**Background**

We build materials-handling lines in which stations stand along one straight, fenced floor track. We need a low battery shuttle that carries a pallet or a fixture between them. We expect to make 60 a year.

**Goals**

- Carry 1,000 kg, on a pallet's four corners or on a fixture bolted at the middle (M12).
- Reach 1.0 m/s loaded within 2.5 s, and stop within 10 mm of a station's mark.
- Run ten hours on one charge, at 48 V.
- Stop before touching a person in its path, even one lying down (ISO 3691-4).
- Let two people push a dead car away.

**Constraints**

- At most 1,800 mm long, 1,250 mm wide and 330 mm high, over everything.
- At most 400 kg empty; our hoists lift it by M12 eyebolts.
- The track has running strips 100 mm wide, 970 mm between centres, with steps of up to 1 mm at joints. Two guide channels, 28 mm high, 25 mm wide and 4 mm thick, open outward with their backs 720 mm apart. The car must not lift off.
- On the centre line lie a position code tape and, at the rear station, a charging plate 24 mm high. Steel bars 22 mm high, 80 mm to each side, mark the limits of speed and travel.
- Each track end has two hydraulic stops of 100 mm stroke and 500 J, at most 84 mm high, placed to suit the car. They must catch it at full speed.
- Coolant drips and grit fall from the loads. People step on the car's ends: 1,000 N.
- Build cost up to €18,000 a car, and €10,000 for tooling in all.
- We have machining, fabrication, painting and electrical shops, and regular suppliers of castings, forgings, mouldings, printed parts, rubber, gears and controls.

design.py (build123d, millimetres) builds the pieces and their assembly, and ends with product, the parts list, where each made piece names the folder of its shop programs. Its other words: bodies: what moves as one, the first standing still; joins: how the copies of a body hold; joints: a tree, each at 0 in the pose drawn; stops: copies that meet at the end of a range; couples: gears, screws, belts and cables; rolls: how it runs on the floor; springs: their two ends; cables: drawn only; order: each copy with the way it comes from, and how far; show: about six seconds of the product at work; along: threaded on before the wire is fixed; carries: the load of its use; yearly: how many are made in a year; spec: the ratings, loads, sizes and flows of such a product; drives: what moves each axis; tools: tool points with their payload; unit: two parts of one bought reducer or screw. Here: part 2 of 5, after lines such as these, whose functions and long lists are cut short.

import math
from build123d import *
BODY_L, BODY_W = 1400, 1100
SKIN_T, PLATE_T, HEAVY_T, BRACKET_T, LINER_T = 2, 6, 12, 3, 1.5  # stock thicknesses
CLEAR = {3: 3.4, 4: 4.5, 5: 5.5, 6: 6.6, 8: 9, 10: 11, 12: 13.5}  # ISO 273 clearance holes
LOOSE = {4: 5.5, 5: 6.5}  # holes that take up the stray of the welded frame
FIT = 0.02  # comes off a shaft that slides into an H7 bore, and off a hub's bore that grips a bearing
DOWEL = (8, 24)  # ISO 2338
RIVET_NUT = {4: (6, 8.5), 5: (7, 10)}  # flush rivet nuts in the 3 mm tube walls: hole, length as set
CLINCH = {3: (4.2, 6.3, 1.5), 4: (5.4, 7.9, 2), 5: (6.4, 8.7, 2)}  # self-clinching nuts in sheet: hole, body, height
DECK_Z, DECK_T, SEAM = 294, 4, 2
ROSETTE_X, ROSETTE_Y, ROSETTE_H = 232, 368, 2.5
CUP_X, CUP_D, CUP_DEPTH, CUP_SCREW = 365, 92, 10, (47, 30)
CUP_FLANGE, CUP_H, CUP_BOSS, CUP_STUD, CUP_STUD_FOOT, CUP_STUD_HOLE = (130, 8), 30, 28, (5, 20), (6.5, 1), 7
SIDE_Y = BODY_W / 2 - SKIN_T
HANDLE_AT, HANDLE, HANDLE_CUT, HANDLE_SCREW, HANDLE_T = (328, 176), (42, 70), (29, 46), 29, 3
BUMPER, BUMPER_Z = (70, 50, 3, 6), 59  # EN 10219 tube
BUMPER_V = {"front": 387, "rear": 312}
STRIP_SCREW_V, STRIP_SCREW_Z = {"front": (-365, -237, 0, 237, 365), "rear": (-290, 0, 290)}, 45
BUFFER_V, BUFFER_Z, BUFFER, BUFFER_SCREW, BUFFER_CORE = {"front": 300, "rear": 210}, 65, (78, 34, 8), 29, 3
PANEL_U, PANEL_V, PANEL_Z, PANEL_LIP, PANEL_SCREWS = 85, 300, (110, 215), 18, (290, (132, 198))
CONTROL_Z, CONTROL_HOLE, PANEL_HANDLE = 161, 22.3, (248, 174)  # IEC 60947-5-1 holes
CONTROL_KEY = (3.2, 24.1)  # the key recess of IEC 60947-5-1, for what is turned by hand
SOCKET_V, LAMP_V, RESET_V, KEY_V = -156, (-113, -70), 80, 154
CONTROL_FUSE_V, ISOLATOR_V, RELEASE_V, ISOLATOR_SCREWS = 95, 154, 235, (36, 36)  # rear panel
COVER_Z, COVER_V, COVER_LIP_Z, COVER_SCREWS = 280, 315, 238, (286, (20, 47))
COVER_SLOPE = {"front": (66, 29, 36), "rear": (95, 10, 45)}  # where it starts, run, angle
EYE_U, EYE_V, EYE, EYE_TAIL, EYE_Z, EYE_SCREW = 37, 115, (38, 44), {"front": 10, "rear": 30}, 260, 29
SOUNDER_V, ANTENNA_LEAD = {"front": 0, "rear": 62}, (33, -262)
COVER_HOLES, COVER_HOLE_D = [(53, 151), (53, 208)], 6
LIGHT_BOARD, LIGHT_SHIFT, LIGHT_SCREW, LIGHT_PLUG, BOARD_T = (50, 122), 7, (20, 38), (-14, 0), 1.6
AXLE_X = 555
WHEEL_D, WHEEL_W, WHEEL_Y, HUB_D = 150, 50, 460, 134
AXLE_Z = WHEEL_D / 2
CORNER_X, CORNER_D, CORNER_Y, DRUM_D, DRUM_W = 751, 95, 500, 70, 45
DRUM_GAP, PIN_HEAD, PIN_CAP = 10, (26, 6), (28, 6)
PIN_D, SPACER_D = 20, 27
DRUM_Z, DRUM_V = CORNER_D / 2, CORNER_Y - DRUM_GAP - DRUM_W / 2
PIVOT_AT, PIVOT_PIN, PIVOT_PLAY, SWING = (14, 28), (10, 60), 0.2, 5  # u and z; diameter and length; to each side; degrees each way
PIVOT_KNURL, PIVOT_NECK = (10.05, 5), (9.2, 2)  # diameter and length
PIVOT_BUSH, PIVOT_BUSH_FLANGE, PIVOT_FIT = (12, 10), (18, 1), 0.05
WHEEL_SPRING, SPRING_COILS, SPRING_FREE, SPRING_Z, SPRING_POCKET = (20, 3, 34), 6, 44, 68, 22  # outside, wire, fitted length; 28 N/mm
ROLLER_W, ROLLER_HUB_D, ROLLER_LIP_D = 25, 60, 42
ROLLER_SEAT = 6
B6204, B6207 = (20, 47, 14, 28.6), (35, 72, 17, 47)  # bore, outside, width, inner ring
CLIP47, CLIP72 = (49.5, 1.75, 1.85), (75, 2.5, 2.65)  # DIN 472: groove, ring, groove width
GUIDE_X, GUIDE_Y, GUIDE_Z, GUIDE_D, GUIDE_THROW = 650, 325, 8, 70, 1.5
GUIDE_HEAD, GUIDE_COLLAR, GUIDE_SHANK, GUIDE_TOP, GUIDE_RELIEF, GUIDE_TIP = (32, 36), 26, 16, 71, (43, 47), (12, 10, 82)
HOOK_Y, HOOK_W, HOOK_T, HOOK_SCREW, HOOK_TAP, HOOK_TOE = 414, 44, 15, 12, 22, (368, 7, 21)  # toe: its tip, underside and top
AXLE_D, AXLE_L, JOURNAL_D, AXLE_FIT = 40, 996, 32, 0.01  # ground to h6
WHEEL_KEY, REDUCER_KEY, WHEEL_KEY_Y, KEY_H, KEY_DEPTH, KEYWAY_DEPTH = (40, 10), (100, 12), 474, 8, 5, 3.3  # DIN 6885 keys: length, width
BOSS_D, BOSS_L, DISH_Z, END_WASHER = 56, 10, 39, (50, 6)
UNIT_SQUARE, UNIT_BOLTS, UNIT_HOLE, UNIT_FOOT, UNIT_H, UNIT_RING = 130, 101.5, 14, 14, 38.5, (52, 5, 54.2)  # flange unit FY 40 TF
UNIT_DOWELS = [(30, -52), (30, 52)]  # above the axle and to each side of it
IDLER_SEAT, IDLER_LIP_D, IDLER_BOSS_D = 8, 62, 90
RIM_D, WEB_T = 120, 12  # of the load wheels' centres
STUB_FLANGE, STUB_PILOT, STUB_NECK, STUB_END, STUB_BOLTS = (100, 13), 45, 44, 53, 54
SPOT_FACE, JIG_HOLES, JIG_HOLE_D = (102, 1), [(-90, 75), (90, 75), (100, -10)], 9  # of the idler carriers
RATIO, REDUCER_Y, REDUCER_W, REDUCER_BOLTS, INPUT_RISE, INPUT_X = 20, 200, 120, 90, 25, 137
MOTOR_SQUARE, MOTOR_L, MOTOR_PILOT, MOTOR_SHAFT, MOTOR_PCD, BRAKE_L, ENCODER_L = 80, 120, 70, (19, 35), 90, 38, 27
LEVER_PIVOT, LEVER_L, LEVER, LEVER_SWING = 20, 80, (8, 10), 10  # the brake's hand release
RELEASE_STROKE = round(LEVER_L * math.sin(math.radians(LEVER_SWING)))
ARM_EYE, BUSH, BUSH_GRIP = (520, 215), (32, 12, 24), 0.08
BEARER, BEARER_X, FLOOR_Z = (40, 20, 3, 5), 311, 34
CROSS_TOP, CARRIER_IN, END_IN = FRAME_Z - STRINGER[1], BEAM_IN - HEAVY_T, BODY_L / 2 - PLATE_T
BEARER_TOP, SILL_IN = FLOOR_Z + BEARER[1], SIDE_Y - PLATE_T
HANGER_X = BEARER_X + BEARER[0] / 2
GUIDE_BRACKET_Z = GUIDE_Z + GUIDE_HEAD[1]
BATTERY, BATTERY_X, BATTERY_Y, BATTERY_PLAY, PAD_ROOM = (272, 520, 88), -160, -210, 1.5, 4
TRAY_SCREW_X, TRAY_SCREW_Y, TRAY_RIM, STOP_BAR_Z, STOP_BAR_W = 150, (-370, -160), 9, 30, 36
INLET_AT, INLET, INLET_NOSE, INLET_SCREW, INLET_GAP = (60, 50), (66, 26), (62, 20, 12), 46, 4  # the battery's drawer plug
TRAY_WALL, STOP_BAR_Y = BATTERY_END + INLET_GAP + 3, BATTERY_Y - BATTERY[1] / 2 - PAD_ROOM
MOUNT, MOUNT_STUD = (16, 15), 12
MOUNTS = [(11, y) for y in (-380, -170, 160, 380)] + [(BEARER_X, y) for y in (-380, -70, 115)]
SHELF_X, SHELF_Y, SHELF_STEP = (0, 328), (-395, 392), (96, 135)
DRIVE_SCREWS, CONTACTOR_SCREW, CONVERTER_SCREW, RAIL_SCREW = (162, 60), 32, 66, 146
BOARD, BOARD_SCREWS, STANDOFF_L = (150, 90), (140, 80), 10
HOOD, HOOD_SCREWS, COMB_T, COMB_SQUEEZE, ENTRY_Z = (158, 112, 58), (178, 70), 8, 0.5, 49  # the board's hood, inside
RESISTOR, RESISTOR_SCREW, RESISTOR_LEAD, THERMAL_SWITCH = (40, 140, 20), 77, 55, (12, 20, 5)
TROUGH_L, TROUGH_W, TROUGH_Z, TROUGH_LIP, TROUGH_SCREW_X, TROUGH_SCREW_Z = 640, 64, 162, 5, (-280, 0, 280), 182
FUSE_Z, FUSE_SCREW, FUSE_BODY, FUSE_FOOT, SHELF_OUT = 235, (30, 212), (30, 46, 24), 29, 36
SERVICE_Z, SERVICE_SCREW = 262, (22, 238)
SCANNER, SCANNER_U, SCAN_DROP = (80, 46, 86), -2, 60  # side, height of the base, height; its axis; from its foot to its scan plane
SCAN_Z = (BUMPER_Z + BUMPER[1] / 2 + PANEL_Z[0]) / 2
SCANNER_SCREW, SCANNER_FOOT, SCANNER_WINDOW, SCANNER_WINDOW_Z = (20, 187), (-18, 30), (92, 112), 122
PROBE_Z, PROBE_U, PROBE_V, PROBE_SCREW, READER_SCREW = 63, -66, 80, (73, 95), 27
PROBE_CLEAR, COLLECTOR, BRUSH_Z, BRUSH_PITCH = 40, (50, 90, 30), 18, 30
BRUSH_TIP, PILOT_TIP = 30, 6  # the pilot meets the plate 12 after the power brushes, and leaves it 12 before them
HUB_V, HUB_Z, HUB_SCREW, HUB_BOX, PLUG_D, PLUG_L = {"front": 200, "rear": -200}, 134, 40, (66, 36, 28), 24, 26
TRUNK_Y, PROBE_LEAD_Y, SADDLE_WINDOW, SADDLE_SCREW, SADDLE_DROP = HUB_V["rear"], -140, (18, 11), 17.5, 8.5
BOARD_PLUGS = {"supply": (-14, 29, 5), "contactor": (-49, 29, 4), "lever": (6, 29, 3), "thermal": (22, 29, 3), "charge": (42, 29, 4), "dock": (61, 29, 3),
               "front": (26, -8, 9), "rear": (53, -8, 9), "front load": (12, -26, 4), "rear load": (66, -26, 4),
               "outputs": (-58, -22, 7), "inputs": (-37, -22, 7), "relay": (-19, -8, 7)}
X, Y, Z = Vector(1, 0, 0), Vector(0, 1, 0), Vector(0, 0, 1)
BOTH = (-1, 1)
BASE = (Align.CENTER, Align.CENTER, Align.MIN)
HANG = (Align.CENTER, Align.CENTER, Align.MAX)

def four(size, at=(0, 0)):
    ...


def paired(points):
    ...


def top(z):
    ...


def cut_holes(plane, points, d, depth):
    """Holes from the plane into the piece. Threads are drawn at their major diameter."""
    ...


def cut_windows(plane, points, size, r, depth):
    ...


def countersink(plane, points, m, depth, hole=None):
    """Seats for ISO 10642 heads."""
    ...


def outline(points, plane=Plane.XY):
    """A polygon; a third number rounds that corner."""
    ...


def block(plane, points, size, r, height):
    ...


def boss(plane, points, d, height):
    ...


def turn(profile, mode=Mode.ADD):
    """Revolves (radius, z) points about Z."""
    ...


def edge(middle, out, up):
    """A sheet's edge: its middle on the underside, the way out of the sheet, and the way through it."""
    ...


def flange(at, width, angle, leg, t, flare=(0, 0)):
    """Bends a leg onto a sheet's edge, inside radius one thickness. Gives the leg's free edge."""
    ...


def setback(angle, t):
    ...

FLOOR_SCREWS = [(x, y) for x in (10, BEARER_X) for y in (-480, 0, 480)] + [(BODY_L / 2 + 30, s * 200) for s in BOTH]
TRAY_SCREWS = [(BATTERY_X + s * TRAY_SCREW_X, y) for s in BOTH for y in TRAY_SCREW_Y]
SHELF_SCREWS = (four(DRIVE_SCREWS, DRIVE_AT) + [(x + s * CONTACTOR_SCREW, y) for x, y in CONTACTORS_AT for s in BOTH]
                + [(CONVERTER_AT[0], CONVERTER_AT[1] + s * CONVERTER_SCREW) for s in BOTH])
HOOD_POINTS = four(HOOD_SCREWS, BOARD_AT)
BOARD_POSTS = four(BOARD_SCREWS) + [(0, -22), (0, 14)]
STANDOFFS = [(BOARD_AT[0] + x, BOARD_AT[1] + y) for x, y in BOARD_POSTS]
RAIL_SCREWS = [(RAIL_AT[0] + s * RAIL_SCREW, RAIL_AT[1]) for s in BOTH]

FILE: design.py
def end_cover(end):
    t, (start, run, angle), crown = SKIN_T, COVER_SLOPE[end], top(COVER_Z)
    flat, slope, width = start - setback(angle, t), run / math.cos(math.radians(angle)), 2 * COVER_V
    with BuildPart() as cover:
        extrude(outline([(1, -COVER_V), (flat, -COVER_V), (flat, COVER_V), (1, COVER_V)], crown), t, dir=-Z)
        brow = flange(edge((flat, 0, COVER_Z - t), X, Z), width, -angle, slope - setback(angle, t) - setback(90 - angle, t), t)
        flange(brow, width, angle - 90, COVER_Z - COVER_LIP_Z - run * math.tan(math.radians(angle)) - setback(90 - angle, t), t)
        eyes = [(EYE_U, s * EYE_V) for s in BOTH]
        cut_windows(crown, eyes, EYE, 8, t)
        for s in BOTH:  # each window runs out over the brow, so that dust and water drain
            with Locations((EYE_U, s * EYE_V, COVER_Z)):
                Box(start + 1 - EYE_U, EYE_TAIL[end], 12, align=(Align.MIN, Align.CENTER, Align.CENTER), mode=Mode.SUBTRACT)
        cut_windows(brow.offset(t + 2), paired([(EYE_V, -slope * 0.45 - 15)]), (EYE_TAIL[end], 30), 3, t + 6)
        cut_holes(crown, [(EYE_U, SOUNDER_V[end])], CONTROL_HOLE, t)
        cut_holes(crown, [(u, s * COVER_SCREWS[0]) for u in COVER_SCREWS[1] for s in BOTH], LOOSE[4], t)
        if end == "front":
            cut_holes(crown, [ANTENNA_LEAD], 11, t)
            cut_holes(crown, COVER_HOLES, COVER_HOLE_D, t)
    return cover.part


def make_front_cover():
    return end_cover("front")


def make_rear_cover():
    return end_cover("rear")


def end_panel(controls, keyed, front):
    t, (z0, z1), face, width = SKIN_T, PANEL_Z, Plane.YZ.offset(PANEL_U), 2 * PANEL_V
    with BuildPart() as panel:
        extrude(outline([(-PANEL_V, z0 + 2 * t), (PANEL_V, z0 + 2 * t), (PANEL_V, z1 - 2 * t), (-PANEL_V, z1 - 2 * t)], face), t, dir=-X)
        flange(edge((PANEL_U - t, 0, z1 - 2 * t), Z, X), width, -90, PANEL_LIP, t)
        flange(edge((PANEL_U - t, 0, z0 + 2 * t), -Z, X), width, -90, PANEL_LIP, t)
        cut_holes(face, [(v, CONTROL_Z) for v in controls + keyed], CONTROL_HOLE, t)
        with Locations(*[(PANEL_U, v, CONTROL_Z) for v in keyed]):
            Box(2 * t, CONTROL_KEY[0], CONTROL_KEY[1] - CONTROL_HOLE / 2, align=BASE, mode=Mode.SUBTRACT)
        cut_holes(face, paired([(PANEL_SCREWS[0], z) for z in PANEL_SCREWS[1]]), LOOSE[4], t)
        if front:
            cut_windows(face, paired([PANEL_HANDLE]), HANDLE_CUT, 5, t)
            cut_holes(face, paired([(PANEL_HANDLE[0], PANEL_HANDLE[1] + s * HANDLE_SCREW) for s in BOTH]), CLINCH[3][0], t)
        else:
            cut_holes(face, four(ISOLATOR_SCREWS, (ISOLATOR_V, CONTROL_Z)), CLEAR[4], t)
    return panel.part


def make_control_panel():
    return end_panel((SOCKET_V, *LAMP_V, RESET_V), (0, KEY_V), True)


def make_rear_panel():
    return end_panel((CONTROL_FUSE_V, ISOLATOR_V), (0, RELEASE_V), False)


def end_strip(end):
    v, z0, z1 = BUMPER_V[end], FLOOR_Z - 1, BUMPER_Z + BUMPER[1] / 2 - 1
    face = Plane.YZ.offset(SKIN_T)
    with BuildPart() as strip:
        block(Plane.YZ, [(0, (z0 + z1) / 2)], (2 * v, z1 - z0), 2, SKIN_T)
        cut_windows(face, paired([(BUFFER_V[end], BUFFER_Z + 10)]), (BUFFER[0] + SEAM, BUFFER[1] + SEAM + 20), 4, SKIN_T)
        cut_holes(face, [(v, STRIP_SCREW_Z) for v in STRIP_SCREW_V[end]], CLEAR[4], SKIN_T)
    return strip.part


def make_front_strip():
    return end_strip("front")


def make_rear_strip():
    return end_strip("rear")


# ---------------------------------------------------------------- running gear


def tread(d, bore, width, r):
    """Hot-cast polyurethane, 92 Shore A. The wheels are bought with their treads on."""
    with BuildPart() as tyre:
        turn([(bore / 2, 0), (d / 2, 0, r), (d / 2, width, r), (bore / 2, width)])
    return tyre.part


def make_drive_tread():
    return tread(WHEEL_D, HUB_D, WHEEL_W, 3)


def make_idler_tread():
    return tread(WHEEL_D, HUB_D, WHEEL_W, 3)


def make_corner_tread():
    return tread(CORNER_D, ROLLER_HUB_D, ROLLER_W, 5)


def make_guide_tread():
    return tread(GUIDE_D, ROLLER_HUB_D, ROLLER_W, 2)


def web(boss_d):
    """Hollows a load wheel's centre from both sides, between its boss and its rim."""
    for face, floor in ((0, (WHEEL_W - WEB_T) / 2), (WHEEL_W, (WHEEL_W + WEB_T) / 2)):
        turn([(boss_d / 2, face), (RIM_D / 2, face), (RIM_D / 2, floor, 5), (boss_d / 2, floor, 5)], Mode.SUBTRACT)


def make_drive_hub():
    """The end washer clamps it against the axle's shoulder."""
    r = JOURNAL_D / 2
    with BuildPart() as hub:
        turn([(r + 1, -BOSS_L), (BOSS_D / 2 - 1, -BOSS_L), (BOSS_D / 2, 1 - BOSS_L), (BOSS_D / 2, 0), (HUB_D / 2, 0), (HUB_D / 2, WHEEL_W),
              (BOSS_D / 2, WHEEL_W), (BOSS_D / 2, DISH_Z), (r + 1, DISH_Z), (r, DISH_Z - 1), (r, 1 - BOSS_L)])
        web(BOSS_D)
        Box(r + KEYWAY_DEPTH, WHEEL_KEY[1], 4 * WHEEL_W, align=(Align.MIN, Align.CENTER, Align.CENTER), mode=Mode.SUBTRACT)
    return hub.part


def make_idler_hub():
    r, groove = (B6207[1] - FIT) / 2, IDLER_SEAT + 2 * B6207[2]
    with BuildPart() as hub:
        turn([(IDLER_LIP_D / 2, 0), (HUB_D / 2, 0), (HUB_D / 2, WHEEL_W), (r + 1, WHEEL_W), (r, WHEEL_W - 1), (r, groove + CLIP72[2]),
              (CLIP72[0] / 2, groove + CLIP72[2]), (CLIP72[0] / 2, groove), (r, groove), (r, IDLER_SEAT), (IDLER_LIP_D / 2, IDLER_SEAT)])
        web(IDLER_BOSS_D)
    return hub.part


def make_roller_hub():
    r, shoulder, groove = (B6204[1] - FIT) / 2, ROLLER_SEAT + B6204[2], ROLLER_SEAT - CLIP47[2]
    with BuildPart() as hub:
        turn([(r + 1, 0), (ROLLER_HUB_D / 2, 0), (ROLLER_HUB_D / 2, ROLLER_W), (ROLLER_LIP_D / 2, ROLLER_W), (ROLLER_LIP_D / 2, shoulder), (r, shoulder),
              (r, ROLLER_SEAT), (CLIP47[0] / 2, ROLLER_SEAT), (CLIP47[0] / 2, groove), (r, groove), (r, 1)])
    return hub.part


def make_corner_hub():
    return make_roller_hub()


AXLE_KEYS = [(-WHEEL_KEY_Y, JOURNAL_D, WHEEL_KEY), (REDUCER_Y, AXLE_D, REDUCER_KEY), (WHEEL_KEY_Y, JOURNAL_D, WHEEL_KEY)]
AXLE_SHOULDER, AXLE_TAP = WHEEL_Y - BOSS_L, 30


def make_drive_axle():
    r, journal, half = (AXLE_D - AXLE_FIT) / 2, (JOURNAL_D - AXLE_FIT) / 2, AXLE_L / 2
    end = [(r, AXLE_SHOULDER - 1), (r - 1, AXLE_SHOULDER), (journal, AXLE_SHOULDER), (journal, half - 1), (journal - 1, half), (6, half), (6, half - AXLE_TAP), (0, half - AXLE_TAP)]
    with BuildPart() as axle:
        turn([(x, -z) for x, z in end[::-1]] + end)
        for at, d, key in AXLE_KEYS:
            with BuildSketch(Plane.YZ.offset(d / 2 - KEY_DEPTH)):
                with Locations((0, at)):
                    SlotOverall(*key, rotation=90)
            extrude(amount=KEY_H, mode=Mode.SUBTRACT)
    return axle.part


def washer(d, bore, t):
    with BuildPart() as ring:
        turn([(bore / 2, 0), (d / 2, 0), (d / 2, t - 1), (d / 2 - 1, t), (bore / 2, t)])
    return ring.part


def make_end_washer():
    return washer(END_WASHER[0], CLEAR[12], END_WASHER[1])


STUB_FACE = CARRIER_IN + SPOT_FACE[1] - WHEEL_Y
STUB_NUT = IDLER_SEAT + 2 * B6207[2]


def make_stub_axle():
    """z = 0 is the wheel's inner face. The end is M35 x 1.5, for a KM7 locknut."""
    (flange_d, flange_t), r, pilot = STUB_FLANGE, (B6207[0] - FIT / 2) / 2, (STUB_PILOT - FIT) / 2
    back, out = STUB_FACE - flange_t, STUB_FACE + HEAVY_T
    with BuildPart() as stub:
        turn([(0, back), (flange_d / 2 - 1, back), (flange_d / 2, back + 1), (flange_d / 2, STUB_FACE), (pilot - 0.5, STUB_FACE), (pilot - 0.5, STUB_FACE + 2),
              (pilot, STUB_FACE + 2), (pilot, out), (STUB_NECK / 2, out + 1), (STUB_NECK / 2, IDLER_SEAT), (r, IDLER_SEAT), (r, STUB_NUT - 3), (r - 1.2, STUB_NUT - 3),
              (r - 1.2, STUB_NUT), (r, STUB_NUT), (r, STUB_END - 1.2), (r - 1.2, STUB_END), (0, STUB_END)])
        cut_holes(top(STUB_FACE), four((STUB_BOLTS, STUB_BOLTS)), CLEAR[10], flange_t)
    return stub.part


DRUM_REACH, HEEL_Z, STOP_LAND = CORNER_X - BODY_L / 2, (17, 20), 10
DRUM_PIVOT, SPRING_FLOOR = (DRUM_REACH - PIVOT_AT[0], PIVOT_AT[1] - DRUM_Z), (DRUM_REACH - WHEEL_SPRING[2], SPRING_Z - DRUM_Z)


def on_stop(y, swing):
    """The point of the bracket's back, at that height over the wheel's axis, which meets the end plate at that swing."""
    angle = math.radians(swing)
    return (DRUM_PIVOT[0] + (PIVOT_AT[0] - (y - DRUM_PIVOT[1]) * math.sin(angle)) / math.cos(angle), y)


def make_wheel_bracket():
    """About the wheel's pin; the end plate lies toward +x. Its heel stops the wheel's fall, and the top of its back the wheel's rise."""
    r = DRUM_D / 2
    heel = [on_stop(z - DRUM_Z, -SWING) for z in HEEL_Z]
    with BuildPart() as bracket:
        with BuildSketch():
            Circle(r)
            Polygon((0, -r), (DRUM_REACH - 6, -r), *heel, on_stop(r - STOP_LAND, SWING), on_stop(r, SWING), (0, r), align=None)
        extrude(amount=DRUM_W / 2, both=True)
        with Locations(top(DRUM_W / 2)):
            CounterSinkHole(PIN_D / 2, PIN_D / 2 + 0.5, DRUM_W, 90)
        cut_holes(top(DRUM_W / 2), [DRUM_PIVOT], PIVOT_BUSH[0], DRUM_W)
        cut_holes(Plane.YZ.offset(DRUM_REACH), [(SPRING_FLOOR[1], 0)], SPRING_POCKET, WHEEL_SPRING[2])
    return bracket.part


def make_pivot_pin():
    """z = 0 at its knurled end, which is pressed flush into the inner lug; the neck leads it in. The shank slides through the bushes and the outer lug."""
    r, length, (knurl_d, knurl_l), (neck_d, neck_l) = (PIVOT_PIN[0] - FIT) / 2, PIVOT_PIN[1], PIVOT_KNURL, PIVOT_NECK
    with BuildPart() as pin:
        turn([(0, -length), (r - 0.5, -length), (r, 1 - length), (r, -knurl_l - neck_l), (neck_d / 2, -knurl_l - neck_l / 2), (knurl_d / 2, -knurl_l), (knurl_d / 2, 0), (0, 0)])
    return pin.part


def make_wheel_spring():
    d, wire, length = WHEEL_SPRING
    return make_ring(d, d - 2 * wire, length)


PIN_FOOT, PIN_TAP = -DRUM_GAP - DRUM_W, 20


def make_wheel_pin():
    r, head, foot = (PIN_D - FIT / 2) / 2, ROLLER_SEAT + B6204[2], PIN_FOOT + 0.5
    with BuildPart() as pin:
        turn([(0, foot + PIN_TAP), (4, foot + PIN_TAP), (4, foot), (r - 1, foot), (r, foot + 1), (r, head), (PIN_HEAD[0] / 2, head),
              (PIN_HEAD[0] / 2, head + PIN_HEAD[1] - 1), (PIN_HEAD[0] / 2 - 1, head + PIN_HEAD[1]), (0, head + PIN_HEAD[1])])
    return pin.part


def make_pin_cap():
    d, t = PIN_CAP
    with BuildPart() as cap:
        turn([(0, 0), (d / 2, 0), (d / 2, t - 1), (d / 2 - 1, t), (0, t)])
        countersink(top(t), [(0, 0)], 8, t)
    return cap.part


def make_wheel_spacer():
    return washer(SPACER_D, PIN_D + 0.5, DRUM_GAP + ROLLER_SEAT)


GUIDE_FOOT = ROLLER_SEAT + 0.5


def make_guide_pin():
    """About the roller; the shank stands off that axis, so that a spanner on its tip sets the roller to the rail from above."""
    r, shank, (head_d, head_top), (relief0, relief1) = (PIN_D - FIT / 2) / 2, (GUIDE_SHANK - FIT) / 2, GUIDE_HEAD, GUIDE_RELIEF
    shoulder, head, (tip_d, flats, tip) = ROLLER_SEAT + B6204[2], ROLLER_W + 2, GUIDE_TIP
    with BuildPart() as upper:
        turn([(0, head), (head_d / 2, head), (head_d / 2, head_top), (shank - 0.5, head_top), (shank - 0.5, head_top + 2), (shank, head_top + 2), (shank, relief0),
              (shank - 1.5, relief0), (shank - 1.5, relief1), (shank, relief1), (shank, GUIDE_TOP - 1.5), (shank - 1.5, GUIDE_TOP),
              (tip_d / 2, GUIDE_TOP), (tip_d / 2, tip - 0.5), (tip_d / 2 - 0.5, tip), (0, tip)])
        with Locations(*[(0, s * flats, GUIDE_TOP + 1) for s in BOTH]):
            Box(tip_d, flats, tip, align=BASE, mode=Mode.SUBTRACT)
    with BuildPart() as pin:
        turn([(0, GUIDE_FOOT + PIN_TAP), (4, GUIDE_FOOT + PIN_TAP), (4, GUIDE_FOOT), (r - 1, GUIDE_FOOT), (r, GUIDE_FOOT + 1), (r, shoulder),
              (GUIDE_COLLAR / 2, shoulder), (GUIDE_COLLAR / 2, head), (0, head)])
        with Locations((GUIDE_THROW, 0, 0)):
            add(upper.part)
    return pin.part


def make_hook():
    """Abreast of a guide roller, it reaches under the lip of the guide channel, so that the car cannot lift off."""
    half, (tip, z0, z1) = HOOK_W / 2, HOOK_TOE
    with BuildPart() as hook:
        extrude(outline([(tip - HOOK_Y, z0, 2), (half, z0, 8), (half, GUIDE_BRACKET_Z), (-half, GUIDE_BRACKET_Z), (-half, z1, 3), (tip - HOOK_Y, z1, 2)]), HOOK_T / 2, both=True)
        cut_holes(Plane.XZ.offset(-GUIDE_BRACKET_Z), paired([(HOOK_SCREW, 0)]), 8, -HOOK_TAP)
    return hook.part


ARM_TIP = (ARM_EYE[0] - AXLE_X, ARM_EYE[1] - AXLE_Z)


def make_torque_arm():
    half, (x, y), eye = REDUCER_W / 2 - 2, ARM_TIP, 26
    with BuildPart() as arm:
        extrude(outline([(-half, -half, 12), (half, -half, 12), (half, half, 16), (x + eye + 8, half + 20, 30), (x + eye, y + eye, 24), (x - eye, y + eye, 24), (x - eye, y - eye), (-half, half)]), HEAVY_T, dir=Z)
        cut_holes(top(HEAVY_T), [(0, 0)], 62, HEAVY_T)
        cut_holes(top(HEAVY_T), [ARM_TIP], BUSH[0], HEAVY_T)
        cut_holes(top(HEAVY_T), four((REDUCER_BOLTS, REDUCER_BOLTS)), CLEAR[8], HEAVY_T)
    return arm.part


# ---------------------------------------------------------------- sheet work inside


def floor_cover(end):
    """From the middle of the car to a bumper beam."""
    t, wide, narrow, step, tip = LINER_T, SILL_IN - 4, 283, HANGER_X - 2, BODY_L / 2 + 45
    half = [(1, wide, 3), (step, wide, 3), (step, narrow + 12), (step + 16, narrow - 4), (step + 24, narrow - 4), (step + 24, narrow), (END_IN - 4, narrow),
            (END_IN - 4, narrow - 4), (tip, narrow - 50, 5)]
    with BuildPart() as cover:
        extrude(outline(half + [(x, -y, *r) for x, y, *r in half[::-1]]), t, dir=Z)
        for s in BOTH:
            flange(edge(((step + END_IN + 20) / 2, s * narrow, 0), s * Y, Z), END_IN - step - 28, 90, 12, t)
        cut_holes(top(t), FLOOR_SCREWS, LOOSE[5], t)
        cut_holes(top(t), [(BODY_L / 2 + PROBE_U, s * PROBE_V) for s in BOTH], PROBE_CLEAR, t)  # keeps the steel out of the flag sensors' field
        if end == "front":
            cut_windows(top(t), [(BODY_L / 2 + PROBE_U, 0)], (44, 44), 5, t)
        else:
            cut_windows(top(t), [(AXLE_X - 6, REDUCER_Y - 10)], (152, REDUCER_W + 30), 5, t)
            cut_windows(top(t), [(BODY_L / 2 + PROBE_U, 0)], (COLLECTOR[0] + 6, COLLECTOR[1] + 6), 5, t)
    return cover.part


def make_front_floor():
    return floor_cover("front")


def make_rear_floor():
    return floor_cover("rear")


def make_battery_tray():
    """Runs level from the near sill, over which the battery slides in, to the wall that carries its plug."""
    t, half, bend = SKIN_T, TRAY_SCREW_X + TRAY_RIM, TRAY_WALL - SKIN_T
    wall, (x, z) = Plane.XZ.offset(-TRAY_WALL), (INLET_AT[0], t + INLET_AT[1])
    with BuildPart() as tray:
        extrude(outline([(-half, 1 - SIDE_Y, 5), (half, 1 - SIDE_Y, 5), (half, bend), (-half, bend)]), t, dir=Z)
        flange(edge((0, bend, 0), Y, Z), 2 * half, 90, z + INLET[1] / 2 + 8, t)
        cut_holes(top(t), [(x - BATTERY_X, y) for x, y in TRAY_SCREWS], LOOSE[5], t)
        cut_windows(wall, [(x, z)], (INLET[0] + 2, INLET[1] + 2), 3, t)
        cut_holes(wall, [(x + s * INLET_SCREW, z) for s in BOTH], CLINCH[4][0], t)
    return tray.part


GUIDE_RAIL_Y = sum(TRAY_SCREW_Y) / 2
GUIDE_RAIL_L, GUIDE_RAIL_X = 2 * (GUIDE_RAIL_Y - STOP_BAR_Y), BATTERY[0] / 2 + BATTERY_PLAY


def make_battery_rail():
    """Guides the battery's side and holds it down. A tab at each end lets it serve on either side; the near one takes the stop bar."""
    t, x, half, high = SKIN_T, GUIDE_RAIL_X, GUIDE_RAIL_L / 2 - 2 * SKIN_T, BATTERY[2] + BATTERY_PLAY
    reach = TRAY_SCREW_X + TRAY_RIM - 1 - x - 2 * t
    with BuildPart() as rail:
        extrude(outline([(-half, 2 * t), (half, 2 * t), (half, high - t), (-half, high - t)], Plane.YZ.offset(x)), t, dir=X)
        flange(edge((x, 0, 2 * t), -Z, X), 2 * half, 90, reach, t)
        flange(edge((x, 0, high - t), Z, X), 2 * half, -90, 14, t)
        for s in BOTH:
            flange(edge((x, s * half, STOP_BAR_Z), s * Y, X), 24, 90, reach, t)
        cut_holes(top(t), [(TRAY_SCREW_X, y - GUIDE_RAIL_Y) for y in TRAY_SCREW_Y], LOOSE[5], t)
        cut_holes(Plane.XZ.offset(GUIDE_RAIL_L / 2), [(TRAY_SCREW_X, STOP_BAR_Z)], CLINCH[5][0], GUIDE_RAIL_L)
    return rail.part


def make_battery_stop():
    with BuildPart() as bar:
        block(Plane.XY, [(0, 0)], (2 * (TRAY_SCREW_X + TRAY_RIM), STOP_BAR_W), 5, BRACKET_T)
        cut_holes(top(BRACKET_T), paired([(TRAY_SCREW_X, 0)]), LOOSE[5], BRACKET_T)
    return bar.part


def make_electrical_plate():
    t, (x0, x1), (y0, y1), (step_x, step_y) = SKIN_T, SHELF_X, SHELF_Y, SHELF_STEP
    a, b = x0 + 2 * t, x1 - 2 * t
    with BuildPart() as plate:
        extrude(outline([(a, y0), (b, y0), (b, step_y), (step_x, step_y, 10), (step_x, y1, 5), (a, y1)]), t, dir=Z)
        flange(edge((a, (y0 + y1) / 2, 0), -X, Z), y1 - y0, 90, 10, t)
        flange(edge((b, (y0 + step_y) / 2, 0), X, Z), step_y - y0, 90, 10, t)
        cut_holes(top(t), MOUNTS, LOOSE[5], t)
        cut_holes(top(t), SHELF_SCREWS + RAIL_SCREWS + HOOD_POINTS, CLINCH[4][0], t)
        cut_holes(top(t), STANDOFFS, 4.2, t)  # for self-clinching standoffs
    return plate.part


def make_interface_board():
    with BuildPart() as board:
        Box(*BOARD, BOARD_T, align=BASE)
        cut_holes(top(BOARD_T), BOARD_POSTS, 3.2, BOARD_T)
    return board.part


def make_board_hood():
    """Keeps drips and grit off the interface board; a rubber comb shuts each end."""
    t, (width, length, high) = LINER_T, HOOD
    half = width / 2 - t
    with BuildPart() as hood:
        with Locations((0, 0, high)):
            Box(2 * half, length, t, align=BASE)
        for s in BOTH:
            flange(flange(edge((s * half, 0, high), s * X, Z), length, -90, high - 3 * t, t), length, 90, HOOD_SCREWS[0] / 2 + 7 - half - 3 * t, t)
        cut_holes(top(t), four(HOOD_SCREWS), CLEAR[4], t)
    return hood.part

def cable_comb(side):
    """Each lead is pressed down its slit into a hole that grips it, so that no pull reaches the plugs."""
    half, high = HOOD[0] / 2, HOOD[2] + COMB_SQUEEZE
    with BuildPart() as comb:
        extrude(outline([(-half, 0), (half, 0), (half, high, 2), (-half, high, 2)]), COMB_T / 2, both=True)
        for x, _, d in [lead for lead in BOARD_PLUGS.values() if side * lead[1] > 0]:
            cut_holes(top(COMB_T / 2), [(x, ENTRY_Z)], d - 0.4, COMB_T)
            with Locations((x, ENTRY_Z)):
                Box(1, high, COMB_T, align=(Align.CENTER, Align.MIN, Align.CENTER), mode=Mode.SUBTRACT)
    return comb.part


def make_near_comb():
    return cable_comb(-1)


def make_far_comb():
    return cable_comb(1)


def make_cable_trough():
    """y = 0 is the beam's face. The floor's ends are turned down, so that the leads leave over a bend."""
    t = LINER_T
    with BuildPart() as trough:
        with Locations((0, TROUGH_W / 2, TROUGH_Z)):
            Box(TROUGH_L, TROUGH_W - 4 * t, t, align=BASE)
        flange(edge((0, 2 * t, TROUGH_Z), -Y, Z), TROUGH_L, 90, 24.5, t)
        flange(edge((0, TROUGH_W - 2 * t, TROUGH_Z), Y, Z), TROUGH_L, 90, 9, t)
        for s in BOTH:
            flange(edge((s * TROUGH_L / 2, TROUGH_W / 2, TROUGH_Z), s * X, Z), TROUGH_W - 5 * t, -90, TROUGH_LIP, t)
        cut_holes(Plane.XZ, [(x, TROUGH_SCREW_Z) for x in TROUGH_SCREW_X], CLEAR[4], t)
    return trough.part


def shelf(width, reach, z, leg, screws, d):
    """An angle on a wall at x = 0, its top at z."""
    t = BRACKET_T
    extrude(outline([(2 * t, -width / 2), (reach, -width / 2, 4), (reach, width / 2, 4), (2 * t, width / 2)], top(z)), t, dir=-Z)
    flange(edge((2 * t, 0, z - t), -X, Z), width, -90, leg, t)
    cut_holes(Plane.YZ.offset(t), paired([screws]), d, t)


def make_fuse_bracket():
    with BuildPart() as bracket:
        shelf(84, 56, FUSE_Z, 27, FUSE_SCREW, CLEAR[4])
        cut_holes(top(FUSE_Z), [(SHELF_OUT, s * FUSE_FOOT) for s in BOTH], CLINCH[4][0], BRACKET_T)
    return bracket.part


def make_service_bracket():
    with BuildPart() as bracket:
        shelf(72, 56, SERVICE_Z, 28, SERVICE_SCREW, CLEAR[4])
        cut_holes(top(SERVICE_Z), [(SHELF_OUT, 0)], CONTROL_HOLE, BRACKET_T)
    return bracket.part


SCANNER_SEAT = Pos(SCANNER_U, 0, SCAN_Z + SCAN_DROP) * Rot(180, 0, 0)
SCANNER_FEET = [(SCANNER_FOOT[0], s * SCANNER_FOOT[1]) for s in BOTH]


def make_scanner_bracket():
    """Reaches in through the end plate; the scanner hangs under it."""
    t, half = BRACKET_T, SCANNER[0] / 2
    bend, head = SCAN_Z + SCAN_DROP + 2 * t, SCANNER_SCREW[1] + 8
    with BuildPart() as bracket:
        extrude(outline([(-half, bend), (half, bend), (half, head, 4), (-half, head, 4)], Plane.YZ), t, dir=X)
        flange(edge((0, 0, bend), -Z, X), SCANNER[0], -90, half - SCANNER_U - t, t)
        cut_holes(Plane.YZ.offset(t), paired([SCANNER_SCREW]), CLEAR[4], t)
        cut_holes(Plane(SCANNER_SEAT), SCANNER_FEET, CLEAR[4], t)
    return bracket.part


def make_probe_bracket():
    """Holds two flag sensors over the floor, and between them the code reader or the charge collector. Its legs stand to each side of the scanner."""
    t, u, half, inner = BRACKET_T, -PROBE_U - PLATE_T, PROBE_V + 20, SCANNER_WINDOW[0] / 2
    with BuildPart() as bracket:
        extrude(outline([(2 * t, -half), (u + 28, -half, 4), (u + 28, half, 4), (2 * t, half)], top(PROBE_Z)), t, dir=-Z)
        for s in BOTH:
            flange(edge((2 * t, s * (half + inner) / 2, PROBE_Z - t), -X, Z), half - inner, 90, 39, t)
        cut_holes(Plane.YZ.offset(t), paired([PROBE_SCREW]), CLINCH[5][0], t)
        cut_holes(top(PROBE_Z), [(u, s * PROBE_V) for s in BOTH], 12.5, BRACKET_T)
        cut_windows(top(PROBE_Z), [(u, 0)], (34, 34), 4, BRACKET_T)
        with BuildSketch(top(PROBE_Z)):
            with Locations(*[(u, s * READER_SCREW) for s in BOTH]):
                SlotOverall(12, CLEAR[4])
        extrude(amount=-BRACKET_T, mode=Mode.SUBTRACT)
    return bracket.part


# ---------------------------------------------------------------- standard parts

HEX_KEY = {3: 2.5, 4: 3, 5: 4, 6: 5, 8: 6, 10: 8, 12: 10}
CAP_HEAD = {3: 5.5, 4: 7, 5: 8.5, 6: 10, 8: 13, 10: 16, 12: 18}
BUTTON_HEAD = {3: 5.7, 4: 7.6, 5: 9.5, 8: 14}
HEXAGON = {4: 7, 5: 8, 12: 18, 16: 24}


def hexagon(plane, flats, height, mode=Mode.ADD):
    with BuildSketch(plane) as shape:
        RegularPolygon(flats / 2, 6, major_radius=False)
    extrude(shape.sketch, height, mode=mode)


def make_screw(spec):
    kind, size = spec.split()
    d, length = (float(v) for v in size.lstrip("M").split("x"))
    r = d / 2
    shank = [(0, -length), (0.8 * r, -length), (r, 0.1 * d - length)]
    with BuildPart() as screw:
        if kind == "ISO4762":
            turn([*shank, (r, 0), (CAP_HEAD[d] / 2, 0), (CAP_HEAD[d] / 2, 0.9 * d), (0.45 * CAP_HEAD[d], d), (0, d)])
            hexagon(top(d), HEX_KEY[d], -0.55 * d, Mode.SUBTRACT)
        elif kind == "ISO7380":
            head = BUTTON_HEAD[d] / 2
            turn([*shank, (r, 0), (head, 0), (head, 0.08 * d), (0.8 * head, 0.35 * d), (0.42 * head, 0.55 * d), (0, 0.55 * d)])
            hexagon(top(0.55 * d), 0.6 * d, -0.35 * d, Mode.SUBTRACT)
        elif kind == "ISO10642":
            turn([*shank, (r, -0.62 * d), (1.12 * d, 0), (0, 0)])
            hexagon(Plane.XY, 0.6 * d, -0.44 * d, Mode.SUBTRACT)
        elif kind == "ISO4017":
            turn([*shank, (r, 0), (0, 0)])
            hexagon(Plane.XY, HEXAGON[d], 0.63 * d)
        elif kind == "ISO4026":
            turn([*shank, (r, 0), (0, 0)])
            hexagon(Plane.XY, r, -0.39 * length, Mode.SUBTRACT)
        else:
            turn([(0, -length), (0.3, -length), (r, 0.8 * d - length), (r, 0), (0.95 * d, 0), (0.95 * d, 1.4), (0.6 * d, 2.4), (0, 2.4)])
    return screw.part


def make_nut(d, height, collar=0):
    with BuildPart() as nut:
        hexagon(Plane.XY, HEXAGON[d], height)
        if collar:
            boss(top(height), [(0, 0)], 0.9 * HEXAGON[d], collar)
        cut_holes(top(height + collar), [(0, 0)], d, height + collar)
    return nut.part


def make_ring(d, bore, height):
    with BuildPart() as ring:
        turn([(bore / 2, 0), (d / 2, 0), (d / 2, height), (bore / 2, height)])
    return ring.part


def make_rivet_nut(m):
    d, length = RIVET_NUT[m]
    with BuildPart() as nut:
        turn([(m / 2, 0), (d / 2, 0), (d / 2, 0.5 - length), (d / 2 - 0.4, -length), (m / 2, -length)])
    return nut.part


def make_clinch_nut(m):
    shank, body, height = CLINCH[m]
    with BuildPart() as nut:
        turn([(m / 2, -0.9), (shank / 2, -0.9), (shank / 2, 0), (body / 2, 0), (body / 2, height), (m / 2, height)])
    return nut.part


def make_saddle():
    with BuildPart() as saddle:
        block(Plane.YZ.offset(-7.5), [(0, -8)], (SADDLE_WINDOW[0] + 4, 16), 4, 15)
        with Locations((0, SADDLE_SCREW - 3.5, 0)):
            Box(15, 20, 3, align=HANG)
        cut_windows(Plane.YZ.offset(7.5), [(0, -SADDLE_DROP)], SADDLE_WINDOW, 2, 15)
        cut_holes(Plane.XY, [(0, SADDLE_SCREW)], CLEAR[4], 3)
    return saddle.part


def make_grommet(d, bore, wall):
    r, lip = d / 2, d / 2 + 1
    with BuildPart() as grommet:
        turn([(bore / 2, -2), (r, -2), (lip, 0), (r, 0), (r, wall), (lip, wall), (r, wall + 2), (bore / 2, wall + 2)])
    return grommet.part


def make_tube_plug(section):
    w, h, wall, r = section
    with BuildPart() as plug:
        block(Plane.XY, [(0, 0)], (w, h), r, 2)
        block(Plane.XY, [(0, 0)], (w - 2 * wall, h - 2 * wall), r - wall, -10)
    return plug.part


def make_stud(d, length):
    with BuildPart() as stud:
        Cylinder(d / 2, length, align=BASE)
    return stud.part


def make_weld_stud():
    with BuildPart() as stud:
        add(make_stud(*CUP_STUD))
        boss(Plane.XY, [(0, 0)], *CUP_STUD_FOOT)
    return stud.part


def make_dowel(d, length):
    with BuildPart() as dowel:
        Cylinder(d / 2, length, align=BASE)
        chamfer(dowel.edges().filter_by(GeomType.CIRCLE), 0.8)
    return dowel.part


def make_pivot_bush():
    """z = 0 under its flange."""
    r, (d, length), (flange_d, flange_t) = (PIVOT_PIN[0] + PIVOT_FIT) / 2, PIVOT_BUSH, PIVOT_BUSH_FLANGE
    with BuildPart() as bush:
        turn([(r, flange_t - length), (d / 2 - 0.3, flange_t - length), (d / 2, flange_t - length + 0.8), (d / 2, 0), (flange_d / 2, 0), (flange_d / 2, flange_t), (r, flange_t)])
    return bush.part


def make_inner_ring(bearing):
    bore, _, w, d = bearing
    with BuildPart() as ring:
        turn([(bore / 2, 0, 1), (d / 2, 0), (d / 2, w), (bore / 2, w, 1)])
    return ring.part


def make_outer_ring(bearing):
    """With its balls and seals."""
    _, d, w, inner = bearing
    r, seal = d / 2, inner / 2 + 0.2
    with BuildPart() as ring:
        turn([(seal, 0.3), (r - 4, 0.3), (r - 4, 0), (r, 0, 1), (r, w, 1), (r - 4, w), (r - 4, w - 0.3), (seal, w - 0.3)])
    return ring.part


def make_circlip(d, bore, t):
    with BuildPart() as clip:
        with BuildSketch():
            Circle(d / 2)
            Circle(bore / 2, mode=Mode.SUBTRACT)
            Rectangle(d, d / 6, align=(Align.MIN, Align.CENTER), mode=Mode.SUBTRACT)
        extrude(amount=t)
    return clip.part


def make_locknut():
    with BuildPart() as nut:
        turn([(17.5, 0), (22, 0), (26, 2.3), (26, 8), (17.5, 8)])
        with PolarLocations(26, 4):
            Box(4, 5, 20, mode=Mode.SUBTRACT)
    return nut.part


def make_key(length, w, h=KEY_H):
    with BuildPart() as key:
        with BuildSketch():
            SlotOverall(length, w)
        extrude(amount=h)
    return key.part


UNIT_SET, SET_ANGLES = 46, (120, 240)


def make_flange_unit():
    bore = UNIT_RING[0] / 2 + 0.1
    with BuildPart() as unit:
        block(Plane.XY, [(0, 0)], (UNIT_SQUARE, UNIT_SQUARE), 14, UNIT_FOOT)
        turn([(0, UNIT_FOOT), (54, UNIT_FOOT), (50, UNIT_H), (0, UNIT_H)])
        turn([(0, 0), (40, 0), (40, 13), (bore, 13), (bore, 35), (40, 35), (40, UNIT_H), (0, UNIT_H)], Mode.SUBTRACT)
        cut_holes(top(UNIT_FOOT), four((UNIT_BOLTS, UNIT_BOLTS)), UNIT_HOLE, UNIT_FOOT)
        cut_holes(top(UNIT_FOOT), UNIT_DOWELS, DOWEL[0], UNIT_FOOT)  # reamed at the housing's dowel marks
    return unit.part


def radial(angle, r, z):
    way = X.rotate(Axis.Z, angle)
    return Plane(way * r + Z * z, z_dir=way)


def make_flange_ring():
    d, z0, z1 = UNIT_RING
    with BuildPart() as ring:
        turn([(AXLE_D / 2, z0), (d / 2, z0), (d / 2, z1), (AXLE_D / 2, z1)])
        for angle in SET_ANGLES:
            cut_holes(radial(angle, d / 2, UNIT_SET), [(0, 0)], 8, 10)
    return ring.part


HOLLOW_D, HOLLOW_SET, INPUT_D, INPUT_SET, MOTOR_BOLTS = 55, 71, 39.8, 22, (MOTOR_PCD / math.sqrt(2),) * 2


def make_reducer_case():
    half, input_face = REDUCER_W / 2, Plane((-INPUT_X, 0, INPUT_RISE), x_dir=Y, z_dir=-X)
    with BuildPart() as case:
        block(Plane.XZ.offset(-half), [(-6, 0)], (136, REDUCER_W), 12, REDUCER_W)
        boss(input_face, [(0, 0)], 78, -70)
        block(input_face, [(0, 0)], (86, 86), 6, -12)
        cut_holes(Plane.XZ.offset(half - 12), [(0, 0)], 104, REDUCER_W - 24)
        cut_holes(Plane.XZ.offset(half), [(0, 0)], HOLLOW_D + 0.2, REDUCER_W)
        cut_holes(Plane.XZ.offset(half), four((REDUCER_BOLTS, REDUCER_BOLTS)), 8, 18)
        cut_holes(input_face, [(0, 0)], 40, INPUT_X - 25)
        cut_holes(input_face, [(0, 0)], MOTOR_PILOT, 4)
        cut_holes(input_face, four(MOTOR_BOLTS), 6, 12)
        cut_holes(Plane.XZ.offset(half), [(INPUT_SET - INPUT_X, INPUT_RISE)], 10, half)  # way to the set screw
    return case.part


def make_reducer_output():
    r, out = AXLE_D / 2, HOLLOW_D / 2
    with BuildPart() as shaft:
        turn([(r, -66), (out, -66), (out, 16), (49, 16), (50, 24), (out, 34), (out, 80), (r, 80)])
        Box(r + KEYWAY_DEPTH, REDUCER_KEY[1], 200, align=(Align.MIN, Align.CENTER, Align.CENTER), mode=Mode.SUBTRACT)
        for angle in SET_ANGLES:
            cut_holes(radial(angle, out, HOLLOW_SET), [(0, 0)], 8, 11)
    return shaft.part


def make_reducer_input():
    r = MOTOR_SHAFT[0] / 2
    with BuildPart() as shaft:
        turn([(r, 5), (INPUT_D / 2, 5), (INPUT_D / 2, 60), (12, 60), (12, 82), (15, 82), (15, 92), (10, 106), (0, 106), (0, 38), (r, 38)])
        Box(r + 2.8, 6, 38, align=(Align.MIN, Align.CENTER, Align.MIN), mode=Mode.SUBTRACT)
        cut_holes(radial(90, INPUT_D / 2, INPUT_SET), [(0, 0)], 8, 12)
    return shaft.part


MOTOR_PLUG, BRAKE_PLUG, ENCODER_PLUG = 20 - MOTOR_L, -MOTOR_L - BRAKE_L / 2, -MOTOR_L - BRAKE_L - ENCODER_L / 2
LEVER_SWITCH = (70, 42)  # its angle and reach
LEVER_AT, WIRE_Y, SHEATH_STOP = Pos(0, -LEVER_PIVOT, BRAKE_PLUG), -LEVER_PIVOT - LEVER_L, MOTOR_PLUG + 3


def make_motor_case():
    with BuildPart() as case:
        block(Plane.XY, [(0, 0)], (MOTOR_SQUARE, MOTOR_SQUARE), 5, -MOTOR_L)
        boss(Plane.XY, [(0, 0)], MOTOR_PILOT - 2 * FIT, 3)
        boss(radial(0, 36, MOTOR_PLUG), [(0, 0)], 22, 16)
        block(top(SHEATH_STOP), [(0, (WIRE_Y - MOTOR_SQUARE / 2) / 2)], (12, 16 - WIRE_Y - MOTOR_SQUARE / 2), 4, -6)  # stop for the release cable's sheath
        cut_holes(top(SHEATH_STOP), [(0, WIRE_Y)], 3, 6)
        cut_windows(top(-10), four((MOTOR_SQUARE, MOTOR_SQUARE)), (30, 30), 7, MOTOR_L)
        cut_holes(Plane.XY, four(MOTOR_BOLTS), CLEAR[6], 10)
        cut_holes(top(-14), [(0, 0)], 66, MOTOR_L - 24)
        cut_holes(top(3), [(0, 0)], 20.2, MOTOR_L + 3)
    return case.part


def make_motor_stator():
    with BuildPart() as stator:
        turn([(22, -18), (30, -18), (30, -28), (33, -28), (33, -96), (30, -96), (30, -106), (22, -106), (22, -96), (20.5, -96), (20.5, -28), (22, -28)])
    return stator.part


def make_motor_rotor():
    (d, length), tail = MOTOR_SHAFT, ENCODER_PLUG
    with BuildPart() as rotor:
        turn([(0, length), (d / 2 - 0.5, length), (d / 2 - FIT / 2, length - 0.5), (d / 2 - FIT / 2, 3), (10, 3), (10, -28), (20, -28), (20, -96), (10, -96),
              (10, -MOTOR_L), (6, -MOTOR_L), (6, tail), (0, tail)])
        with BuildSketch(Plane.YZ.offset(d / 2 - 3.5)):
            with Locations((0, 20)):
                SlotOverall(25, 6, rotation=90)
        extrude(amount=6, mode=Mode.SUBTRACT)
    return rotor.part


def lever_outline(play=0):
    """About its pivot; the arm lies toward -y and swings toward +z."""
    with BuildSketch(Plane.YZ) as shape:
        with Locations((-LEVER_L / 2, 0)):
            SlotCenterToCenter(LEVER_L, LEVER[0] + 2 * play)
        Circle(7 + play)
    return shape.sketch


def make_motor_brake():
    with BuildPart() as brake:
        turn([(6.1, -MOTOR_L), (36, -MOTOR_L), (36, 2 - MOTOR_L - BRAKE_L), (34, -MOTOR_L - BRAKE_L), (6.1, -MOTOR_L - BRAKE_L)])
        boss(radial(0, 33, BRAKE_PLUG), [(0, 0)], 14, 12)
        boss(radial(*LEVER_SWITCH, BRAKE_PLUG), [(0, 0)], 10, -9)
        for swing in (0, LEVER_SWING):
            extrude(LEVER_AT * Rot(-swing, 0, 0) * lever_outline(0.05), LEVER[1] / 2 + 0.1, both=True, mode=Mode.SUBTRACT)
    return brake.part


def make_brake_lever():
    with BuildPart() as lever:
        extrude(lever_outline(), LEVER[1] / 2, both=True)
        cut_holes(top(LEVER[0] / 2), [(0, -LEVER_L)], 3, LEVER[0])
    return lever.part


def make_motor_encoder():
    z0 = -MOTOR_L - BRAKE_L
    with BuildPart() as encoder:
        turn([(6.1, z0), (30, z0), (30, z0 - ENCODER_L, 4), (0, z0 - ENCODER_L), (0, ENCODER_PLUG - 1), (6.1, ENCODER_PLUG - 1)])
        boss(radial(0, 27, ENCODER_PLUG), [(0, 0)], 14, 14)
    return encoder.part


def make_bush():
    d, (_, bore, length) = BUSH[0] + BUSH_GRIP, BUSH
    with BuildPart() as bush:
        turn([(bore / 2 + 0.1, 0), (9.5, 0), (9.5, 2), (d / 2 - 1, 3), (d / 2, 4), (d / 2, length - 4), (d / 2 - 1, length - 3), (9.5, length - 2), (9.5, length), (bore / 2 + 0.1, length)])
    return bush.part


def make_handle():
    w, h = HANDLE_CUT[0] - 1, HANDLE_CUT[1] - 1
    with BuildPart() as handle:
        block(Plane.XY, [(0, 0)], HANDLE, 10, HANDLE_T)
        chamfer(handle.edges().group_by(Axis.Z)[-1], 1.5)
        block(Plane.XY, [(0, 0)], (w, h), 5, -16)
        cut_windows(top(HANDLE_T), [(0, 0)], (w - 3, h - 3), 4, HANDLE_T + 14.5)
        boss(Plane((0, -h / 2 + 1, -3), z_dir=Y), [(0, 0)], 11, h - 2)
        countersink(top(HANDLE_T), [(0, s * HANDLE_SCREW) for s in BOTH], 3, HANDLE_T)
    return handle.part


def make_rosette():
    with BuildPart() as rosette:
        turn([(4.22, 0), (13, 0), (13, 0.8), (9, ROSETTE_H), (6.72, ROSETTE_H)])
    return rosette.part


def make_buffer():
    """The plate that the plunger of a hydraulic stop meets; the stroke is the stop's."""
    with BuildPart() as pad:
        block(Plane.XY, [(0, 0)], BUFFER[:2], 3, BUFFER[2])
        cut_holes(top(BUFFER[2]), paired([(BUFFER_SCREW, 0)]), CLEAR[5], BUFFER[2])
        cut_holes(top(BUFFER[2]), paired([(BUFFER_SCREW, 0)]), 12, BUFFER[2] - BUFFER_CORE)
    return pad.part


CONTROL_L, SOUNDER_L, STOP_STROKE, ISOLATOR_FRONT, ISOLATOR_BLOCK = 42, 18, 4, 4, (48, 46)


def barrel(bezel, height, length=CONTROL_L, keyed=False):
    turn([(0, -length), (11, -length), (11, 0), (bezel / 2, 0), (bezel / 2, height - 1), (bezel / 2 - 1, height), (0, height)])
    if keyed:
        Box(CONTROL_KEY[0] - 0.2, CONTROL_KEY[1] - CONTROL_HOLE / 2 - 0.2, SKIN_T - 0.2, align=(Align.CENTER, Align.MIN, Align.MAX))


def make_bezel():
    with BuildPart() as body:
        barrel(29, 4)
    return body.part


def make_cap():
    with BuildPart() as cap:
        turn([(0, 4), (11, 4), (11, 8, 3), (0, 8)])
    return cap.part


def make_selector():
    with BuildPart() as body:
        barrel(30, 5, keyed=True)
        block(top(5), [(0, 0)], (7, 26), 3, 11)
    return body.part


def make_socket():
    with BuildPart() as body:
        barrel(29, 5)
        cut_windows(top(5), [(0, 0)], (15, 13), 1, 14)
    return body.part


def make_sounder():
    with BuildPart() as body:
        barrel(46, 4, SOUNDER_L)
        turn([(6, 4), (8, 1), (15, 1), (17, 4)], Mode.SUBTRACT)
    return body.part


def make_stop_body():
    with BuildPart() as body:
        barrel(29, 8, keyed=True)
        block(Plane.XY, [(0, 0)], (44, 44), 4, 2)
        turn([(0, 8), (6.1, 8), (6.1, -4), (8.1, -4), (8.1, -7 - STOP_STROKE), (0, -7 - STOP_STROKE)], Mode.SUBTRACT)
    return body.part


def make_stop_button():
    with BuildPart() as button:
        turn([(0, -7), (8, -7), (8, -4), (6, -4), (6, 13), (17, 13), (20, 17), (20, 27, 5), (0, 27)])
    return button.part


def make_release_guide():
    with BuildPart() as body:
        barrel(29, 4, keyed=True)
        turn([(0, 4), (4.1, 4), (4.1, -6), (6.1, -6), (6.1, -10 - RELEASE_STROKE), (1.5, -10 - RELEASE_STROKE), (1.5, -CONTROL_L), (0, -CONTROL_L)], Mode.SUBTRACT)
    return body.part


def make_release_knob():
    """Pulled out, it locks by a twist, which is not drawn"""
    tail = -10 - RELEASE_STROKE
    with BuildPart() as knob:
        turn([(0, tail), (6, tail), (6, tail + 4), (4, tail + 4), (4, 17), (14, 17), (16, 19), (16, 27, 4), (0, 27)])
    return knob.part


def make_isolator():
    with BuildPart() as body:
        block(Plane.XY, [(0, 0)], (ISOLATOR_BLOCK[0],) * 2, 3, ISOLATOR_FRONT)
        turn([(0, -10), (11, -10), (11, 0), (18, 0), (18, 9), (17, 10), (0, 10)])
        block(top(10), [(0, 0)], (12, 42), 4, 17)
        cut_holes(top(ISOLATOR_FRONT), four(ISOLATOR_SCREWS), CLEAR[4], ISOLATOR_FRONT)
    return body.part


def make_isolator_block():
    side, length = ISOLATOR_BLOCK
    with BuildPart() as body:
        block(top(-SKIN_T), [(0, 0)], (side, side), 3, -length)
        cut_holes(top(-SKIN_T), [(0, 0)], 22.1, 10)
        cut_holes(top(-SKIN_T), four(ISOLATOR_SCREWS), 4, 10)
    return body.part


def make_panel_fuse():
    with BuildPart() as body:
        barrel(29, 4)
        boss(top(4), [(0, 0)], 18, 10)
    return body.part


def make_antenna():
    """z = 0 on the cover, about the end module's origin."""
    with BuildPart() as pad:
        block(Plane.XY, [(ANTENNA_LEAD[0], -282)], (38, 62), 3, 3)
        boss(Plane.XY, [ANTENNA_LEAD], 9, -12)
        cut_holes(top(3), [(u, -COVER_SCREWS[0]) for u in COVER_SCREWS[1]], CLEAR[4], 3)
    return pad.part


def device(foot, body, holes, foot_t=3, r=3):
    """A case on a foot with screw holes."""
    block(Plane.XY, [(0, 0)], foot, 2, foot_t)
    block(Plane.XY, [(0, 0)], body[:2], r, body[2])
    cut_holes(top(foot_t), holes, CLEAR[4], foot_t)


def make_eye():
    with BuildPart() as eye:
        device((2 * EYE_SCREW + 12, 20), (42, 24, 56), paired([(EYE_SCREW, 0)]))
        boss(Plane((0, 12, EYE_U), z_dir=Y), [(0, 0)], 26, 4)
    return eye.part


def make_end_hub():
    with BuildPart() as hub:
        device((2 * HUB_SCREW + 12, 24), HUB_BOX, paired([(HUB_SCREW, 0)]))
        boss(Plane.XY, [(0, 0)], PLUG_D, -PLUG_L)
    return hub.part


def make_scanner():
    side, base, high = SCANNER
    with BuildPart() as scanner:
        block(Plane.XY, [(0, 0)], (side, side), 6, base)
        turn([(0, base), (33, base), (36, high - 8), (36, high, 3), (0, high)])
        cut_holes(top(8), SCANNER_FEET, 4, 8)
    return scanner.part


def make_collector():
    """Hangs from z = 0; its three sprung brushes are drawn free."""
    with BuildPart() as collector:
        block(Plane.XY, [(0, 0)], COLLECTOR[:2], 4, -COLLECTOR[2])
        block(Plane.XY, [(0, 0)], (30, 30), 3, 9)
        low = BRUSH_Z - PROBE_Z + BRACKET_T
        for y, tip in ((-BRUSH_PITCH, BRUSH_TIP), (0, PILOT_TIP), (BRUSH_PITCH, BRUSH_TIP)):
            foot = tip / 2 + 9
            extrude(outline([(-foot, -COLLECTOR[2]), (-tip / 2, low), (tip / 2, low), (foot, -COLLECTOR[2])], Plane.XZ.offset(y)), 7, both=True)
        cut_holes(Plane.XY, [(0, s * READER_SCREW) for s in BOTH], 4, 8)
    return collector.part


def make_resistor():
    with BuildPart() as resistor:
        device((RESISTOR[0], 2 * RESISTOR_SCREW + 12), RESISTOR, [(0, s * RESISTOR_SCREW) for s in BOTH])
        block(top(RESISTOR[2]), [(0, -RESISTOR_LEAD)], THERMAL_SWITCH[:2], 2, THERMAL_SWITCH[2])
    return resistor.part


def make_reader():
    with BuildPart() as reader:
        block(Plane.XY, [(0, 0)], (46, 66), 4, 40)
        cut_holes(top(2), [(0, 0)], 28, 2)
        cut_holes(top(8), [(0, s * READER_SCREW) for s in BOTH], 4, 8)
    return reader.part


PROBE_L, PROBE_GAP, FEELER_Z = 55, 26, -CUP_DEPTH - 1


def make_probe():
    with BuildPart() as probe:
        turn([(0, 0), (5.5, 0), (6, 0.5), (6, PROBE_L - 5), (4.5, PROBE_L - 5), (4.5, PROBE_L), (0, PROBE_L)])
    return probe.part


INLET_TAIL, POLE_X, POLE_D, POLE_REACH = 24, {"plus": -22, "minus": 0, "data": 22}, 6, 10
POLES = [(POLE_X[name], 0) for name in ("plus", "minus")]
POLE_TIP = 3 + INLET_GAP + INLET_NOSE[2] + POLE_REACH


def make_battery():
    """A grip in its near end, and the socket for the drawer plug in its far end."""
    w, length, h = BATTERY
    with BuildPart() as pack:
        block(Plane.XY, [(0, 0)], (w, length), 6, h)
        chamfer([e for e in pack.edges() if abs(e.center().Z - h / 2) > 1], 3)
        cut_windows(Plane.XZ.offset(INLET_NOSE[2] + 0.5 - length / 2), [INLET_AT], (INLET_NOSE[0] + 0.4, INLET_NOSE[1] + 0.4), 3.2, INLET_NOSE[2] + 0.5)
        cut_holes(Plane.XZ.offset(INLET_NOSE[2] + POLE_REACH + 2 - length / 2), [(INLET_AT[0] + x, INLET_AT[1]) for x, _ in POLES], POLE_D, POLE_REACH + 2)
        cut_windows(Plane.XZ.offset(length / 2), [(0, h - 24)], (110, 26), 12, 20)
    return pack.part


def make_battery_plug():
    """z = 0 on the tray's wall."""
    with BuildPart() as plug:
        device((2 * INLET_SCREW + 14, INLET[1] + 10), (*INLET, 3 + INLET_GAP), paired([(INLET_SCREW, 0)]))
        block(Plane.XY, [(0, 0)], INLET, 3, -INLET_TAIL)
        block(top(3 + INLET_GAP), [(0, 0)], INLET_NOSE[:2], 3, INLET_NOSE[2])
        chamfer(plug.edges().group_by(Axis.Z)[-1], 2)
        cut_holes(top(POLE_TIP), POLES, POLE_D, POLE_TIP + INLET_TAIL)
    return plug.part


def make_plug_pin():
    with BuildPart() as pin:
        turn([(0, -INLET_TAIL), (POLE_D / 2, -INLET_TAIL), (POLE_D / 2, POLE_TIP, 2), (0, POLE_TIP)])
    return pin.part


def make_stop_pad():
    with BuildPart() as pad:
        Box(240, STOP_BAR_W - 4, 6, align=HANG)
    return pad.part


def make_mount():
    with BuildPart() as mount:
        turn([(0, -MOUNT_STUD), (2.5, -MOUNT_STUD), (2.5, 0), (MOUNT[0] / 2, 0), (MOUNT[0] / 2, MOUNT[1]), (2.5, MOUNT[1]), (2.5, MOUNT[1] - 8), (0, MOUNT[1] - 8)])
    return mount.part


DRIVE_H, CONTACTOR_H, CONVERTER_H, MODULE_H = 56, 64, 40, 76


def make_servo_drive():
    with BuildPart() as drive:
        device((DRIVE_SCREWS[0] + 12, 100), (148, 100, DRIVE_H - 10), four(DRIVE_SCREWS))
        block(top(DRIVE_H - 10), [(0, 38), (0, -38)], (120, 14), 1, 10)
        block(top(DRIVE_H - 10), [(x, 0) for x in range(-60, 61, 12)], (3, 48), 1, 8)
    return drive.part
